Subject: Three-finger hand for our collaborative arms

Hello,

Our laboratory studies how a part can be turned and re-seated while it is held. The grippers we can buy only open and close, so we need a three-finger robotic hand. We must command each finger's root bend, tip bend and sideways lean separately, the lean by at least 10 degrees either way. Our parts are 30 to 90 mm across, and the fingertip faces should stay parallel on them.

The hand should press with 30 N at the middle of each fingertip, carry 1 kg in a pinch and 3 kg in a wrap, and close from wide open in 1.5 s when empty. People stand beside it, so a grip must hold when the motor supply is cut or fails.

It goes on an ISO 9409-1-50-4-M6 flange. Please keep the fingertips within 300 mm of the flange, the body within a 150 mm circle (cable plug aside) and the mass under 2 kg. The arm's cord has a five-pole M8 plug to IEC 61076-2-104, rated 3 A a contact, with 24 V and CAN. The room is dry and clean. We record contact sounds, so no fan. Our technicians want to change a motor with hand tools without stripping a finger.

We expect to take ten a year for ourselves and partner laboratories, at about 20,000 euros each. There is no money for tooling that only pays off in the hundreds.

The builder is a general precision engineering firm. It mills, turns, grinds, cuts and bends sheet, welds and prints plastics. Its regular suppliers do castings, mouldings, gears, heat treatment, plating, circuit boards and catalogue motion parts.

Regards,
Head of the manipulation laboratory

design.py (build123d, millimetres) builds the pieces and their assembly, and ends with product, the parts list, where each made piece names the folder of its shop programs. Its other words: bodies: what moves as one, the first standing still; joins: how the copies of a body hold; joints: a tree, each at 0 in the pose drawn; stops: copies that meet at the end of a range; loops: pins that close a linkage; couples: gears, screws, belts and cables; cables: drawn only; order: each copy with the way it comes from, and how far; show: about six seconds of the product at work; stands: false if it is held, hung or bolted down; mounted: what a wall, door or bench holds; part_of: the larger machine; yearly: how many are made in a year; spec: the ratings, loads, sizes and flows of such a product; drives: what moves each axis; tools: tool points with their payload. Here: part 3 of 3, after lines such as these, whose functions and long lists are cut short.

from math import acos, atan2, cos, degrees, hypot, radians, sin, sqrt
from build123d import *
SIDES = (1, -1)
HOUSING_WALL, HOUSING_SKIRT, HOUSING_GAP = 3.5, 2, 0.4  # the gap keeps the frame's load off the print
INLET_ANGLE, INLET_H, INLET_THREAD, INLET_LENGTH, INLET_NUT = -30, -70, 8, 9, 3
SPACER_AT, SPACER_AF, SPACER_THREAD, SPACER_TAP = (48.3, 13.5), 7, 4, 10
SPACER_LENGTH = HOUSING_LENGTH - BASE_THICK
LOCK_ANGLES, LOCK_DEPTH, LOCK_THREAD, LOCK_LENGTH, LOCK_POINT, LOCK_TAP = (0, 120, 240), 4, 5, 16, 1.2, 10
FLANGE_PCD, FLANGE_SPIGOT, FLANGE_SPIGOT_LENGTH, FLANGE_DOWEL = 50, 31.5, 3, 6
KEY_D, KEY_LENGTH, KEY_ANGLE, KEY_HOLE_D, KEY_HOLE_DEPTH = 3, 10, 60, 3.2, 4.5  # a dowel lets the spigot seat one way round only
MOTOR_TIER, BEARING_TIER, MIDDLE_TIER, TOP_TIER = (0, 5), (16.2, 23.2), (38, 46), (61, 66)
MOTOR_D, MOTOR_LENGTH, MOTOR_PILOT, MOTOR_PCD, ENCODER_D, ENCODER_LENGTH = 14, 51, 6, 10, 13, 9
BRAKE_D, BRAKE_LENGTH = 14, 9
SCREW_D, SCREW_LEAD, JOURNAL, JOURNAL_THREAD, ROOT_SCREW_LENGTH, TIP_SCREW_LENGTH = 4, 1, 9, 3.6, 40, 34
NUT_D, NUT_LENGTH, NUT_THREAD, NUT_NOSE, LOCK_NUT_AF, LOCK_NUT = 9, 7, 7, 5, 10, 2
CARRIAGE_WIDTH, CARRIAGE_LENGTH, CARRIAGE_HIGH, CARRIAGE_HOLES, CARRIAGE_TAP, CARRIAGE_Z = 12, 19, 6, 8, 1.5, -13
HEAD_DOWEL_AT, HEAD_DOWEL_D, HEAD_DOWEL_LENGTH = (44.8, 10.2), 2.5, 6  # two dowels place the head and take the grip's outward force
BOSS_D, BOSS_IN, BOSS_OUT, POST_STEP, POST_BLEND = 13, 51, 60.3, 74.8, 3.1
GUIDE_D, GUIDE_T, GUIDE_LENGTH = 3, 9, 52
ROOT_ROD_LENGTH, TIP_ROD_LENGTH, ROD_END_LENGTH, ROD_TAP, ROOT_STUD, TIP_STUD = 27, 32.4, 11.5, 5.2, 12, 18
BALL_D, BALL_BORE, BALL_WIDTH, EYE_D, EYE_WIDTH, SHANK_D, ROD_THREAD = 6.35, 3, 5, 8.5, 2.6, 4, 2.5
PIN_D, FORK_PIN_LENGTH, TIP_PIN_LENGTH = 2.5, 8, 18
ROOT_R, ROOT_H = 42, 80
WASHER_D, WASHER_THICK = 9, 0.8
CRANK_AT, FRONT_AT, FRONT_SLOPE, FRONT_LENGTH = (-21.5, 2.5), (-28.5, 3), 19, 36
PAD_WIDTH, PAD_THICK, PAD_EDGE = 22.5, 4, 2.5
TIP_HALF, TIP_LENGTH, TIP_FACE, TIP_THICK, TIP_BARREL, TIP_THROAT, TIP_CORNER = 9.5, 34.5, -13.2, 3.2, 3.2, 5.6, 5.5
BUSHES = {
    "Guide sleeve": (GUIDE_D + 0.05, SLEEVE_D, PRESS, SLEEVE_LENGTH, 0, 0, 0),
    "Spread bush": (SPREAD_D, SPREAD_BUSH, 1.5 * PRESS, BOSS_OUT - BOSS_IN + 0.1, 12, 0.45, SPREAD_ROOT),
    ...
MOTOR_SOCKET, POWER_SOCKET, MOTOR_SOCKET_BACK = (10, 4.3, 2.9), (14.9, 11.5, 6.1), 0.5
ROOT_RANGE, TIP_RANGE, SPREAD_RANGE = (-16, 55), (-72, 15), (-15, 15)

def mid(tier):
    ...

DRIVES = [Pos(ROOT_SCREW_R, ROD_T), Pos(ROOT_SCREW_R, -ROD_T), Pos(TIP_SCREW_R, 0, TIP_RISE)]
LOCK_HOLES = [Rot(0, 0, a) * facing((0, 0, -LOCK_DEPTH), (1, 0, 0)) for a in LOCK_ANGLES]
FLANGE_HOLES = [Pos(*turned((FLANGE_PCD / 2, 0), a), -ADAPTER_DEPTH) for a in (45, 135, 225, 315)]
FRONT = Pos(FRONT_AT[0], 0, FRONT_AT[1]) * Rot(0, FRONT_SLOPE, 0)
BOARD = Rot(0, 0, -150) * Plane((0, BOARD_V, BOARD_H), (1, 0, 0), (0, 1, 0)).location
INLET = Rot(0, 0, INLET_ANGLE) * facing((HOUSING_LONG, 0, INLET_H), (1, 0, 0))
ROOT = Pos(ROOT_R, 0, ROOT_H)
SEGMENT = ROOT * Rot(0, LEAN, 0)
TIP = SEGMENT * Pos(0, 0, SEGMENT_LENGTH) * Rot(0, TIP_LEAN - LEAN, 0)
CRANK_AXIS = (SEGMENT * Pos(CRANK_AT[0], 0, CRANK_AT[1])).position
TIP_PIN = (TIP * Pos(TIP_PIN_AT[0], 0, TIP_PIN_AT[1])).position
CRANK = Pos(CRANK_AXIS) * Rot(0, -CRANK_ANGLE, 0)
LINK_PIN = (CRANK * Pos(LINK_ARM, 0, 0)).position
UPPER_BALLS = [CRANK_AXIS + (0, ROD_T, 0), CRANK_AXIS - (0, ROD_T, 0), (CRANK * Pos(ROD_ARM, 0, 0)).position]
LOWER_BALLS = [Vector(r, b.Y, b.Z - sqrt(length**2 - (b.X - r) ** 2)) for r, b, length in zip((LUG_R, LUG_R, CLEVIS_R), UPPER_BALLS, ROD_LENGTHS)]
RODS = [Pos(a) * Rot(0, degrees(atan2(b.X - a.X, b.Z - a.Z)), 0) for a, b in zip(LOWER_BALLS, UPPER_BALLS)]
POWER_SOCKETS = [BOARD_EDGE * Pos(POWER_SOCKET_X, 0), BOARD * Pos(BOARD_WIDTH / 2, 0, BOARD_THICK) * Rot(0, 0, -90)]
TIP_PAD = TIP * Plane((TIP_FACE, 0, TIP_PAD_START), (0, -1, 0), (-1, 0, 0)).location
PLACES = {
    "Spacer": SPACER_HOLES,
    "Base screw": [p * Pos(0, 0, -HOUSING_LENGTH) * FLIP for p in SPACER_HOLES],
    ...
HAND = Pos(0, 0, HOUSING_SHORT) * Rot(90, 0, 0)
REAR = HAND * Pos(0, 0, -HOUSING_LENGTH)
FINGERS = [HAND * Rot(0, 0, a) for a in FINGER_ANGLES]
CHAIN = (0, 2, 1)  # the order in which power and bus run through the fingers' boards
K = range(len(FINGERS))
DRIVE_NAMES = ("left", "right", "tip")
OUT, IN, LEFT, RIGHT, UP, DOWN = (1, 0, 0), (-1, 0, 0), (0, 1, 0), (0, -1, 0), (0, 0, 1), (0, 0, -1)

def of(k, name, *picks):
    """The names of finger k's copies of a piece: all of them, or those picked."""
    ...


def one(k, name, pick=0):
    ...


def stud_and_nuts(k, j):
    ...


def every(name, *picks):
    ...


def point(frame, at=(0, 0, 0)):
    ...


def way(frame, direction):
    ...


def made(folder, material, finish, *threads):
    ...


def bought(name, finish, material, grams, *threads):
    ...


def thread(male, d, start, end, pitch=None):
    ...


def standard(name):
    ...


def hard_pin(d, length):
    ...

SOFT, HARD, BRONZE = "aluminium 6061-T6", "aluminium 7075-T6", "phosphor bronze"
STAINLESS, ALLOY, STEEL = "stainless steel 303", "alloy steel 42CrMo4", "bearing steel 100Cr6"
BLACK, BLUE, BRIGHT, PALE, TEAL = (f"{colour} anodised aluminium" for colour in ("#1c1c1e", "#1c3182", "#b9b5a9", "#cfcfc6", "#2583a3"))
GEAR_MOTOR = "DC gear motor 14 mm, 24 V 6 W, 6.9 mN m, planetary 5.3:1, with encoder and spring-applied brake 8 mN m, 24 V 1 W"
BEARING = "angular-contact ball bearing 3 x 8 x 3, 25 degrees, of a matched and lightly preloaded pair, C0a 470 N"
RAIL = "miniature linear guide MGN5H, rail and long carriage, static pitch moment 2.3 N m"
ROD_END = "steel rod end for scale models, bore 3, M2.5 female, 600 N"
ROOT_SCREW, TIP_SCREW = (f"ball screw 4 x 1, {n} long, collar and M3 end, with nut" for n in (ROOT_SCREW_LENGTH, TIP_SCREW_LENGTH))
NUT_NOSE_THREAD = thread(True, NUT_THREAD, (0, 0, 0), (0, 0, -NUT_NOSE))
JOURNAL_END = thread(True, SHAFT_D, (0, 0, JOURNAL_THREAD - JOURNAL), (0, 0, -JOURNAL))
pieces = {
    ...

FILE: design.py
    **{name: made(name.lower().replace(" ", "_"), BRONZE, "tin" if name == "Guide sleeve" else "bronze") for name in BUSHES},  # the sleeves run in on a flash of tin
    "Inner pad": made("inner_pad", "rubber NBR", "black rubber"),
    "Tip pad": made("tip_pad", "rubber NBR", "black rubber"),
    "Motor": bought(GEAR_MOTOR, "nickel", "stainless steel 304", 33, *[thread(False, 2, (s * MOTOR_PCD / 2, 0, 0), (s * MOTOR_PCD / 2, 0, -4)) for s in SIDES]),
    "Brake": bought(GEAR_MOTOR, "nickel", "mild steel S235", 8),
    "Encoder": bought(GEAR_MOTOR, "black plastic", "PA6-GF30", 2),
    "Motor shaft": bought(GEAR_MOTOR, "steel", "stainless steel 420", 1),
    "Bearing outer ring": bought(BEARING, "steel", STEEL, 0.4),
    "Bearing inner ring": bought(BEARING, "steel", STEEL, 0.2),
    "Root ball screw": bought(ROOT_SCREW, "steel", STEEL, 4.2, JOURNAL_END),
    "Root ball nut": bought(ROOT_SCREW, "steel", STEEL, 3.5, NUT_NOSE_THREAD),
    "Tip ball screw": bought(TIP_SCREW, "steel", STEEL, 3.6, JOURNAL_END),
    "Tip ball nut": bought(TIP_SCREW, "steel", STEEL, 3.5, NUT_NOSE_THREAD),
    "Lock nut": bought("panel nut M7 x 0.75, 10 across flats", "zinc steel", "mild steel S235", 0.7, thread(False, NUT_THREAD, (0, 0, 0), (0, 0, LOCK_NUT))),
    "Rail": bought(RAIL, "steel", "stainless steel 420", 6.8),
    "Carriage": bought(RAIL, "steel", "stainless steel 420", 6.5, *[thread(False, 2, (-CARRIAGE_HIGH, s * CARRIAGE_HOLES / 2, 0), (CARRIAGE_TAP - CARRIAGE_HIGH, s * CARRIAGE_HOLES / 2, 0)) for s in SIDES]),
    "Rod end": bought(ROD_END, "blackened steel", ALLOY, 1.1, thread(False, ROD_THREAD, (0, 0, ROD_END_LENGTH), (0, 0, ROD_END_LENGTH - ROD_TAP))),
    "Rod ball": bought(ROD_END, "steel", STEEL, 0.6),
    "Rail screw": bought("MGN5 rail screw M2 x 6, head 3.5 x 0.8", "steel", ALLOY, 0.2, thread(True, 2, (0, 0, 0), (0, 0, -6))),
    "Spread washer": bought(f"large washer ISO 7093 3.2 x {WASHER_D} x {WASHER_THICK}", "stainless steel", "stainless steel 304", 0.4),
    "Guide rod": bought(f"hardened and ground shaft {GUIDE_D} h6 x {GUIDE_LENGTH}", "steel", STEEL, 2.9),
    "Head dowel": hard_pin(HEAD_DOWEL_D, HEAD_DOWEL_LENGTH),
    "Rod pin": hard_pin(BALL_BORE, FORK_PIN_LENGTH),
    "Link pin": hard_pin(PIN_D, FORK_PIN_LENGTH),
    "Tip pin": hard_pin(PIN_D, TIP_PIN_LENGTH),
    "Tip rod nut": bought("narrow hexagon nut M2.5, 4 across flats", "stainless steel", STAINLESS, 0.14, thread(False, ROD_THREAD, (0, 0, 0), (0, 0, 2))),
    "Lock screw": bought("cone-point set screw ISO 4027 M5 x 16", "stainless steel", "stainless steel 304", 2, thread(True, LOCK_THREAD, (0, 0, 0), (0, 0, (LOCK_THREAD - LOCK_POINT) / 2 - LOCK_LENGTH))),
    "Spacer": bought("hexagon spacer M4 x 80, male-female", BLACK, SOFT, 9, thread(True, SPACER_THREAD, (0, 0, 0), (0, 0, MOTOR_TIER[1])), thread(False, SPACER_THREAD, (0, 0, -SPACER_LENGTH), (0, 0, SPACER_TAP - SPACER_LENGTH))),
    "Motor socket": bought("board socket JST SH, 8 poles, 1 A", "#eee6c8 plastic", "PA6", 0.2),
    "Motor plug": bought("plug JST SH, 8 poles, 1 A", "#eee6c8 plastic", "PA6", 0.2),
    "Power socket": bought("board socket JST XH, 5 poles, 3 A", "#b8202c plastic", "PA6", 0.8),
    **{name: bought("plug JST XH, 5 poles, 3 A", "#b8202c plastic", "PA6", 0.6) for name in ("Power plug", "Loop plug")},
    "Inlet": bought("M8 panel connector, rear mounting, M8 x 1 throughout, with lead, 5 poles, 30 V 3 A", "nickel", "brass C360", 6, thread(True, INLET_THREAD, (0, 0, -HOUSING_WALL), (0, 0, 11))),
    "Inlet nut": bought("panel nut M8 x 1, 10 across flats", "nickel", "brass C360", 0.9, thread(False, INLET_THREAD, (0, 0, 0), (0, 0, INLET_NUT))),
    "Cord plug": bought("M8 cord plug, 5 poles, 30 V 3 A", "black plastic", "TPU", 9, thread(False, INLET_THREAD, (0, 0, 4.5), (0, 0, 11))),
    "Flange screw": {**standard("ISO4762 M6x12"), "hosted": True},
    "Flange dowel": standard("ISO2338 6x10"),
    "Key dowel": standard(f"ISO2338 {KEY_D}x{KEY_LENGTH}"),
    "Base screw": standard("ISO10642 M4x12"),
    "Housing screw": standard("TAPPING 2.9x9.5"),
    "Cage screw": standard("TAPPING 2.9x13"),
    "Board screw": standard("TAPPING 2.2x6.5"),
    "Foot screw": standard("ISO4762 M2x16"),
    "Frame screw": standard("ISO4762 M2x8"),
    "Tie screw": standard("ISO4762 M2.5x8"),
    "Foot tie screw": {"bought": "ISO4762 M2x6", "finish": "blackened steel"},  # class 12.9, tightened to 1.1 kN before the foot screws
    "Retainer screw": standard("ISO4762 M2x8"),
    "Cap screw": standard("ISO4762 M2x6"),
    "Shelf screw": standard("ISO4762 M2x5"),
    "Shelf bolt": standard("ISO4762 M2x18"),
    "Palm screw": standard("ISO4762 M2x16"),
    "Head screw": {"bought": "ISO7380 M2.5x8", "finish": "zinc steel"},  # class 10.9, tightened to 1.2 kN; they stand near the seat's heel, which then stays shut at the current limit
    "Motor screw": standard("ISO4762 M2x8"),
    "Set screw": standard("ISO4026 M2x3"),
    "Carriage screw": standard("ISO4762 M2x4"),
    "Lug screw": standard("ISO4762 M3x8"),
    "Root stud": standard(f"ROD M2.5x{ROOT_STUD}"),
    "Tip stud": standard(f"ROD M2.5x{TIP_STUD}"),
    "Rod nut": standard("ISO4035 M2.5"),
    "Spread screw": standard("ISO7380 M3x6"),
    "Axle screw": standard("ISO4762 M2x3"),
    "Pad screw": standard("ISO10642 M2x4"),
}

bodies, joints, stops, loops, couples, drives = {"frame": ["Motor plate-1"]}, [], [], [], [], []
joins = [[dowel, "Adapter-1", "press"] for dowel in ("Flange dowel-1", "Key dowel-1")]
joins += [[f"Loop plug-{i + 1}", one(k, "Power socket", 1), "press"] for i, k in enumerate(CHAIN[:-1])]
for k, f in enumerate(FINGERS):
    n = k + 1
    screws = of(k, "Root ball screw") + of(k, "Tip ball screw")
    nuts = of(k, "Root ball nut") + of(k, "Tip ball nut")
    bodies[f"yoke {n}"] = [c for name in ("Yoke", "Spread washer", "Spread screw", "Pivot screw") for c in of(k, name)]
    bodies[f"segment {n}"] = [c for name in ("Finger frame", "Root bush", "Axle", "Axle screw", "Inner pad") for c in of(k, name)] + of(k, "Rod ball", 1, 3)
    bodies[f"fingertip {n}"] = [c for name in ("Fingertip", "Tip pad", "Pad backing", "Pad screw", "Tip pin") for c in of(k, name)] + of(k, "Pivot bush", 0, 1)
    bodies[f"crank {n}"] = of(k, "Crank") + of(k, "Pivot bush", 2, 3) + of(k, "Link pin") + of(k, "Rod pin") + of(k, "Rod ball", 5)
    bodies[f"link {n}"] = of(k, "Link") + of(k, "Long link bush") + of(k, "Short link bush")
    for j, side in enumerate(("Left", "Right")):
        bodies[f"{DRIVE_NAMES[j]} slider {n}"] = of(k, f"{side} slider") + [nuts[j]] + of(k, "Lock nut", j) + of(k, "Carriage", j) + of(k, "Carriage screw", 2 * j, 2 * j + 1) + of(k, "Lug screw", j) + of(k, "Rod ball", 2 * j)
    bodies[f"tip slider {n}"] = of(k, "Tip slider") + [nuts[2]] + of(k, "Nut rocker") + of(k, "Guide sleeve") + of(k, "Clevis screw") + of(k, "Rod ball", 4)
    flex = way(f, RIGHT)
    # The sliders' ends allow the whole spread from root -10 to 40, and less beyond; crank, link and slides go only as far as the three driven joints take them
    joints += [
        {"name": f"spread {n}", "type": "hinge", "on": "frame", "moves": f"yoke {n}", "at": point(f, ((BOSS_IN + BOSS_OUT) / 2, 0, ROOT_H)), "axis": way(f, OUT), "range": list(SPREAD_RANGE)},
        {"name": f"root {n}", "type": "hinge", "on": f"yoke {n}", "moves": f"segment {n}", "at": point(f * ROOT), "axis": flex, "range": list(ROOT_RANGE)},
        {"name": f"tip {n}", "type": "hinge", "on": f"segment {n}", "moves": f"fingertip {n}", "at": point(f * TIP), "axis": flex, "range": list(TIP_RANGE)},
        {"name": f"crank {n}", "type": "hinge", "on": f"segment {n}", "moves": f"crank {n}", "at": point(f, CRANK_AXIS), "axis": flex},
        {"name": f"link {n}", "type": "hinge", "on": f"fingertip {n}", "moves": f"link {n}", "at": point(f, TIP_PIN), "axis": flex},
    ]
    # Homing, once after the logic supply comes on: the root sliders open together at 30 N until they meet the column head, with the tip slider
    # following at a sixth of their speed; then the tip slider does the same. The fingers move apart all the way.
    stops += [
        {"joint": f"root {n}", "at": ROOT_RANGE[0], "between": [one(k, "Left slider"), one(k, "Column head")]},
        {"joint": f"tip {n}", "at": TIP_RANGE[0], "between": [one(k, "Tip slider"), one(k, "Column head")]},
    ]
    loops.append({"between": [f"link {n}", f"crank {n}"], "at": point(f, LINK_PIN), "axis": flex})
    for j, name in enumerate(DRIVE_NAMES):
        # The motor's shaft and dog turn with the screw, but have 0.3 of play in its thrust nut
        bodies[f"{name} screw {n}"] = [screws[j]] + of(k, "Motor shaft", j) + of(k, "Drive dog", j) + of(k, "Set screw", j) + of(k, "Thrust nut", j) + of(k, "Bearing inner ring", 2 * j, 2 * j + 1)
        bodies[f"{name} rod {n}"] = of(k, "Rod end", 2 * j, 2 * j + 1) + stud_and_nuts(k, j)
        joints += [
            {"name": f"{name} slide {n}", "type": "slide", "on": "frame", "moves": f"{name} slider {n}", "at": point(f, LOWER_BALLS[j]), "axis": way(f, UP)},
            {"name": f"{name} screw {n}", "type": "hinge", "on": "frame", "moves": f"{name} screw {n}", "at": point(f * DRIVES[j], (0, 0, mid(BEARING_TIER))), "axis": way(f, UP)},
            {"name": f"{name} rod {n}", "type": "ball", "on": f"{name} slider {n}", "moves": f"{name} rod {n}", "at": point(f, LOWER_BALLS[j]), "axis": way(f * RODS[j], UP)},
        ]
        loops.append({"between": [f"{name} rod {n}", f"crank {n}" if name == "tip" else f"segment {n}"], "type": "ball", "at": point(f, UPPER_BALLS[j])})
        couples.append({"follows": f"{name} screw {n}", "drive": f"{name} slide {n}", "ratio": -360 / SCREW_LEAD, "between": [screws[j], nuts[j]], "unit": True})
    # A screw gives 530 N an ampere. The root screws give 100 N for hours and 130 N at their limit; they work as a differential, with levers of 19 to 22 on the root
    # and 6 to 10 on the spread, and are rated in the drawn pose. The tip screw gives 135 and 170 N, of which pins and sleeves take 23 %; its lever is 9.8 as drawn,
    # and it is rated at the widest grip, where that is 6.6. The speeds are those of the empty hand
    motors = [[one(k, "Motor", j), one(k, "Motor shaft", j)] for j in range(3)]
    drives += [
        {"joint": f"root {n}", "by": motors[0], "with": f"spread {n}", "rated": 3.6, "peak": 4.2, "speed": 70, "brake": True},
        {"joint": f"spread {n}", "by": motors[1], "with": f"root {n}", "rated": 1.4, "peak": 1.7, "speed": 190, "brake": True},
        {"joint": f"tip {n}", "by": motors[2], "with": f"root {n}", "rated": 0.7, "peak": 0.85, "speed": 140, "brake": True},
    ]
    pressed = [
        ("Head dowel", (0, 1), "Spine"), ("Guide rod", (0, 1), "Column head"), ("Guide sleeve", (0, 1), "Tip slider"), ("Spread bush", (0,), "Column head"), ("Root bush", (0, 1), "Finger frame"),
        ("Pivot bush", (0, 1), "Fingertip"), ("Pivot bush", (2, 3), "Crank"), ("Rod pin", (0,), "Crank"), ("Link pin", (0,), "Crank"),
        ("Long link bush", (0,), "Link"), ("Short link bush", (0,), "Link"), ("Tip pin", (0,), "Fingertip"),
    ]
    joins += [[copy, one(k, into), "press"] for name, picks, into in pressed for copy in of(k, name, *picks)]
    joins += [[one(k, "Inner pad"), one(k, "Finger frame"), "glue"], [one(k, "Tip pad"), one(k, "Pad backing"), "glue"]]
    for kind in ("Motor", "Power"):
        joins += [[socket, one(k, "Driver board"), "solder"] for socket in of(k, f"{kind} socket")]
        joins += [[plug, socket, "press"] for plug, socket in zip(of(k, f"{kind} plug"), of(k, f"{kind} socket"))]  # friction locks, which a hand undoes


def put(copies, frame=None, direction=None, travel=15):
    return {"put": copies, **({"from": way(frame, direction), "travel": travel} if direction else {})}


def fit(k, name, *picks, travel=15):
    """One step for each copy, which comes in along its own axis."""
    return [put([one(k, name, j)], FINGERS[k] * PLACES[name][j], UP, travel) for j in picks or range(len(PLACES[name]))]


def group(name, steps, frame, direction, travel):
    return [{"group": name, "steps": steps}, put([f"@{name}"], frame, direction, travel)]


def motor_steps(k, j):
    f = FINGERS[k]
    return [
        put(of(k, "Motor", j) + of(k, "Brake", j) + of(k, "Encoder", j) + of(k, "Motor shaft", j), f, DOWN, 15), put(of(k, "Motor screw", 2 * j, 2 * j + 1), f, UP, 10),
        put(of(k, "Drive dog", j), f, UP, 8), *fit(k, "Set screw", j, travel=5),
    ]


def screw_steps(k, j):
    lock_nut = {"put": of(k, "Lock nut", j), "path": [way(HAND, (0, 0, -4)), way(FINGERS[k] * Rot(0, 0, 60 * SIDES[j]), (35, 0, 0))]}
    return [lock_nut, put(of(k, "Root ball screw", j) + of(k, "Root ball nut", j), HAND, UP, 60), put(of(k, "Thrust nut", j), HAND, DOWN, 5)]


def bearing_steps(k, j):
    return [put(of(k, "Bearing outer ring", i) + of(k, "Bearing inner ring", i), FINGERS[k], DOWN, 8) for i in (2 * j, 2 * j + 1)]

def rod_steps(k, j):
    rod = FINGERS[k] * RODS[j]
    ends = [of(k, "Rod end", i) + of(k, "Rod ball", i) for i in (2 * j, 2 * j + 1)]
    stud, *locks = stud_and_nuts(k, j)
    return [put([stud]), *[put([nut], rod, UP, 14) for nut in locks], put(ends[0], rod, DOWN, 8), put(ends[1], rod, UP, 8)]


def column_steps(k):
    f, n = FINGERS[k], k + 1
    steps = [put(of(k, "Spine")), put(of(k, "Head dowel"), f, UP, 5)]
    steps += group(f"tip bearings {n}", [put(of(k, "Bearing shelf")), *bearing_steps(k, 2), *fit(k, "Bearing cap", travel=5), *fit(k, "Cap screw", travel=8)], f, OUT, 10)
    steps += [put(of(k, "Shelf screw"), f, IN, 10)]
    screw = [put(of(k, "Tip ball screw") + of(k, "Tip ball nut")), put(of(k, "Nut rocker"), f, DOWN, 22)]
    slide = [put(of(k, "Tip slider")), put(of(k, "Guide sleeve"), f, DOWN, 8), *group(f"tip screw set {n}", screw, f, OUT, 12)]
    steps += group(f"tip slide {n}", slide, f, UP, 45) + [put(of(k, "Thrust nut", 2), f, DOWN, 5)]
    head = [put(of(k, "Column head")), *fit(k, "Spread bush", travel=10), put(of(k, "Guide rod"), f, DOWN, 6), put(of(k, "Yoke"), f, IN, 30), *fit(k, "Spread washer"), *fit(k, "Spread screw")]
    steps += group(f"head {n}", head, f, UP, 55) + [put(of(k, "Head screw"), f, UP, 10)]
    for j, side in enumerate(("Left", "Right")):
        steps += [put(of(k, "Rail", j) + of(k, "Carriage", j), f, IN, 10), put(of(k, "Rail screw", 3 * j), f, IN, 10)]
        steps += [{**put(of(k, "Rail screw", 3 * j + 1, 3 * j + 2), f, IN, 10), "aside": {one(k, "Carriage", j): way(f, (0, 0, -18))}}, put(of(k, f"{side} slider"), f, IN, 10)]
        steps += [{"put": of(k, "Carriage screw", 2 * j, 2 * j + 1), "path": [way(f, (-4.1, 0, 0)), way(f, (0, 0, 30))]}]
    return [*group(f"column {n}", steps, f, OUT, 45), *fit(k, "Tie screw", travel=10), *fit(k, "Frame screw", 0, 1, travel=10)]


def finger_steps(k):
    f, n = FINGERS[k], k + 1
    train = [put(of(k, "Crank")), *fit(k, "Pivot bush", 2, 3, travel=5)]
    train += group(f"push rod {n}.3", rod_steps(k, 2), f * RODS[2], DOWN, 12) + [put(of(k, "Rod pin"), f, LEFT, 12)]
    train += group(f"link set {n}", [put(of(k, "Link")), put(of(k, "Long link bush") + of(k, "Short link bush"), f, LEFT, 8)], f * CRANK, UP, 12) + [put(of(k, "Link pin"), f, LEFT, 12)]
    train += group(f"tip set {n}", [put(of(k, "Fingertip")), *fit(k, "Pivot bush", 0, 1, travel=5)], f * TIP, UP, 12) + [put(of(k, "Tip pin"), f, LEFT, 20)]
    train += group(f"pad set {n}", [put(of(k, "Pad backing")), *fit(k, "Tip pad", travel=5)], f * TIP_PAD, UP, 10) + fit(k, "Pad screw", travel=8)
    steps = [put(of(k, "Finger frame")), *fit(k, "Root bush", travel=5), *fit(k, "Inner pad"), *group(f"train {n}", train, f, OUT, 45)]
    steps += [step for j in (0, 1) for step in group(f"push rod {n}.{j + 1}", rod_steps(k, j), f * RODS[j], DOWN, 12)]
    steps += [put(of(k, "Axle"), f, LEFT, 28), *fit(k, "Axle screw", travel=6)]
    return [*group(f"finger {n}", steps, f, UP, 45), *fit(k, "Pivot screw", travel=8), *fit(k, "Clevis screw", travel=26), *fit(k, "Lug screw", travel=10)]


def tip_motor_steps(k):
    f, name = FINGERS[k], f"tip motor {k + 1}"
    return [
        {"group": name, "steps": [put(of(k, "Motor shelf")), *motor_steps(k, 2)]}, {"put": [f"@{name}"], "path": [way(f, (0, 0, -6)), way(f, (25, 0, 0))]},
        put(of(k, "Shelf bolt"), f, OUT, 22),
    ]


def rib_steps(k, name, *screws):
    return [put(of(k, name), FINGERS[k] * Rot(0, 0, 60), OUT, 20), *fit(k, "Frame screw", *screws, travel=10)]


def board_steps(k):
    board = FINGERS[k] * BOARD
    steps = [put(of(k, "Driver board")), put(of(k, "Motor socket") + of(k, "Power socket"), board, UP, 8)]
    return [*group(f"board {k + 1}", steps, board, UP, 25), put(of(k, "Board screw"), board, UP, 10), put(of(k, "Motor plug"), board, LEFT, 8)]


def loop_steps(i):
    """The lead from one board of the chain to the next."""
    return [put([f"Loop plug-{i + 1}"], FINGERS[CHAIN[i]] * POWER_SOCKETS[1], LEFT, 4), put(of(CHAIN[i + 1], "Power plug"), HAND, DOWN, 8)]


order = [put(["Bearing plate-1"]), *[step for k in K for j in (0, 1) for step in bearing_steps(k, j)], put(["Bearing retainer-1"], HAND, DOWN, 5), put(every("Retainer screw"), HAND, UP, 12)]
order += [step for k in K for step in column_steps(k)] + [step for k in K for j in (0, 1) for step in screw_steps(k, j)]
order += [step for k in K for step in rib_steps(k, "Middle rib", 2, 3)] + [put(["Palm-1"], HAND, UP, 50), put(every("Palm screw"), HAND, UP, 18)]
order += [step for k in K for step in finger_steps(k)] + [step for k in K for step in rib_steps(k, "Top rib", 4, 5)]
motor_pack = [put(["Motor plate-1"]), *[step for k in K for j in (0, 1) for step in motor_steps(k, j)], put(["Board cage-1"], HAND, DOWN, 70), put(every("Cage screw"), HAND, UP, 15)]
order += group("motor pack", motor_pack, HAND, DOWN, 15) + [step for k in K for step in fit(k, "Foot tie screw", travel=10)]
order += [step for k in K for step in fit(k, "Foot screw", travel=18) + tip_motor_steps(k)]
order += [step for k in K for step in board_steps(k)] + loop_steps(0) + loop_steps(1) + [put(every("Spacer"), HAND, DOWN, 10)]
order += group("shell", [put(["Housing-1"]), put(["Inlet-1"], HAND * INLET, DOWN, 18), put(["Inlet nut-1"], HAND * INLET, UP, 12)], HAND, DOWN, 90)
order += [put(of(CHAIN[0], "Power plug"), HAND, DOWN, 28)]  # the inlet's lead is plugged in through the open rear
order += [put(["Base plate-1"], HAND, DOWN, 15), put(every("Base screw") + every("Housing screw"), HAND, DOWN, 15)]
order += group("mount", [put(["Adapter-1"]), put(["Flange dowel-1", "Key dowel-1"], HAND, DOWN, 12), put([f"Flange screw-{i + 1}" for i in range(len(FLANGE_HOLES))], HAND, UP, 15)], HAND, DOWN, 15)
order += [put([f"Lock screw-{i + 1}"], REAR * p, UP, 30) for i, p in enumerate(LOCK_HOLES)] + [put(["Cord plug-1"], HAND * INLET, UP, 12)]


def lead(d, finish, *stations):
    return {"d": d, "finish": finish, "through": [["frame", point(frame, at), way(frame, direction)] for frame, at, direction in stations]}


# Rails: motor 24 V, 2.8 A at most with the brakes; logic 24 V, 0.1 A; ground; and a CAN pair. They come from the hand's supply in the arm's cabinet through the cord and the M8 inlet,
#   whose one lead goes to J4 of the first board; two more leads go on from J5 to the next J4. Each board makes 3.3 V, 0.15 A, from the logic rail for its controller, transceiver and encoders.
# Brakes: springs apply them, and 42 mA each from the motor rail lifts them; Q1 on each board switches the three of its finger. A brake holds 8 mN m, and a screw at its limit drives back with 4.
#   The controller lets them fall once a grip stands, and then takes the current off the motors.
# Stops: the arm's stop halts the fingers over the bus. The hand's own stop button, at its supply, cuts the motor rail and so all nine drives; the logic rail stays on and the counts stay true.
#   The brakes fall with that rail, as they do with a blown fuse, a pulled cord or a controller in reset, and keep the grip.
# Motors: on each board the H-bridges U1, U2 and U3 drive the tip, right and left motor through J1, J2 and J3. The controller holds the mean current to 0.32 A (tip) and 0.24 A (root);
#   the bridges trip at 0.44 A. One eight-core lead a motor carries its winding, its brake, 3.3 V, ground and the encoder's two channels. No lead crosses a joint.
# Heat: there is no fan. While the brakes are lifted they make 9 W, a 30 N pinch 3 W more and a wrap at the rated forces 14 W, 1.3 W in each root motor and 2.2 W in each tip motor,
#   which leave by the frame and the windows; a grip on the brakes makes none. Each controller works out its windings' heat from their currents and the board's thermistor, and pauses at 90 C.
MOTOR_END = -MOTOR_LENGTH - BRAKE_LENGTH - ENCODER_LENGTH
cables = [lead(5, "#b9b0b4 plastic", (HAND * INLET, (0, 0, 47), UP), (HAND, (102, -46, -80), (0.6, 0.4, -0.7)), (HAND, (107, -13, -112), (0, 0.45, -0.9)), (HAND, (100, 14, -185), (-0.12, 0.27, -0.95)))]
for k, f in enumerate(FINGERS):
    plugs = [(f * p, (0, 2, MOTOR_SOCKET[2] / 2), RIGHT) for p in PLACES["Motor plug"]]
    cables += [
        lead(1.8, "grey plastic", (f * DRIVES[2], (0, 0, MOTOR_END), DOWN), (f, (47.5, -3, -66), (-0.45, -0.35, -0.8)), (f, (37, -10, -74), (-0.8, -0.6, 0)), plugs[0]),
        lead(1.8, "grey plastic", (f * DRIVES[1], (0, 0, MOTOR_END), DOWN), (f, (16.5, -14.5, -76), (0.45, -0.9, 0)), plugs[1]),
        lead(1.8, "grey plastic", (f * DRIVES[0], (0, 0, MOTOR_END), DOWN), (f, (10, -2, -80), (-0.15, -1, 0)), (f, (9, -17, -80), (0, -1, 0)), plugs[2]),
    ]
PLUG_END = (0, 2, POWER_SOCKET[2] / 2)
first = FINGERS[CHAIN[0]]
cables.append(lead(
    2.5, "red plastic", (HAND * INLET, (0, 0, -INLET_LENGTH), DOWN), (first * BOARD, (6, 38, -5), (0.8, 0.4, -0.4)), (first * BOARD, (16, 42, -1), (0.6, -0.1, 0.8)),
    (first * POWER_SOCKETS[0], PLUG_END, RIGHT),
))
for here, there in zip(CHAIN, CHAIN[1:]):
    f, g = FINGERS[here], FINGERS[there]
    cables.append(lead(
        2.5, "red plastic", (f * POWER_SOCKETS[1], PLUG_END, LEFT), (g, (46.5, 7.5, -48), DOWN), (g, (46, 6, -66), (-0.1, -0.3, -1)),
        (g, (41, -6, -77), (-0.4, -1, 0)), (g * BOARD, (-12, 42.5, 11), OUT), (g * BOARD, (8, 42.5, 8), (1, 0, -0.2)), (g * POWER_SOCKETS[0], PLUG_END, RIGHT),
    ))


def pose(root, tip, spread=(0, 0, 0)):
    return {f"{name} {k + 1}": value for k in K for name, value in (("root", root), ("tip", tip), ("spread", spread[k]))}


product = {
    "name": "Three-finger linkage-driven robot hand",
    "yearly": 10,
    "pieces": pieces,
    "bodies": bodies,
    "joins": joins,
    "joints": joints,
    "stops": stops,
    "loops": loops,
    "couples": couples,
    "drives": drives,
    "tools": [{"on": "Palm-1", "at": point(HAND, (0, 0, ROOT_H + 25)), "payload_kg": 3}, *[{"on": one(k, "Tip pad"), "at": point(f * TIP, (TIP_FACE - PAD_THICK, 0, 20)), "payload_kg": 1} for k, f in enumerate(FINGERS)]],
    "cables": cables,
    "order": order,
    "show": [
        {"move": pose(-12, -20), "seconds": 0.8},
        {"move": pose(50, -50), "seconds": 1.5},
        {"move": pose(12, -71), "seconds": 1.1},
        {"move": pose(10, -10, (13, 13, 13)), "seconds": 0.8},
        {"move": pose(10, -10, (-13, -13, -13)), "seconds": 0.8},
        {"move": pose(20, 10), "seconds": 0.8},
        {"move": pose(0, 0), "seconds": 0.6},
    ],
    "stands": False,
    "mounted": ["Adapter-1"],
    "part_of": "robot arm",
    "spec": {
        "grams": 1600,
        "volts": 24,
        "watts": 44,  # a quick grasp with all nine motors, and their brakes lifted; standing at their limit, they take 33
        "mates": [["Adapter-1", f"PCD {FLANGE_PCD}"]],
        "loads": [load for k, f in enumerate(FINGERS) for load in (
            {"on": one(k, "Tip pad"), "newtons": 30, "way": way(f, OUT), "at": point(f * TIP, (TIP_FACE - PAD_THICK, 0, 20))},
            {"on": one(k, "Inner pad"), "newtons": 250, "way": way(f * SEGMENT * FRONT, OUT), "at": point(f * SEGMENT * FRONT, (-PAD_THICK, 0, FRONT_LENGTH / 2))},
        )],
    },
}
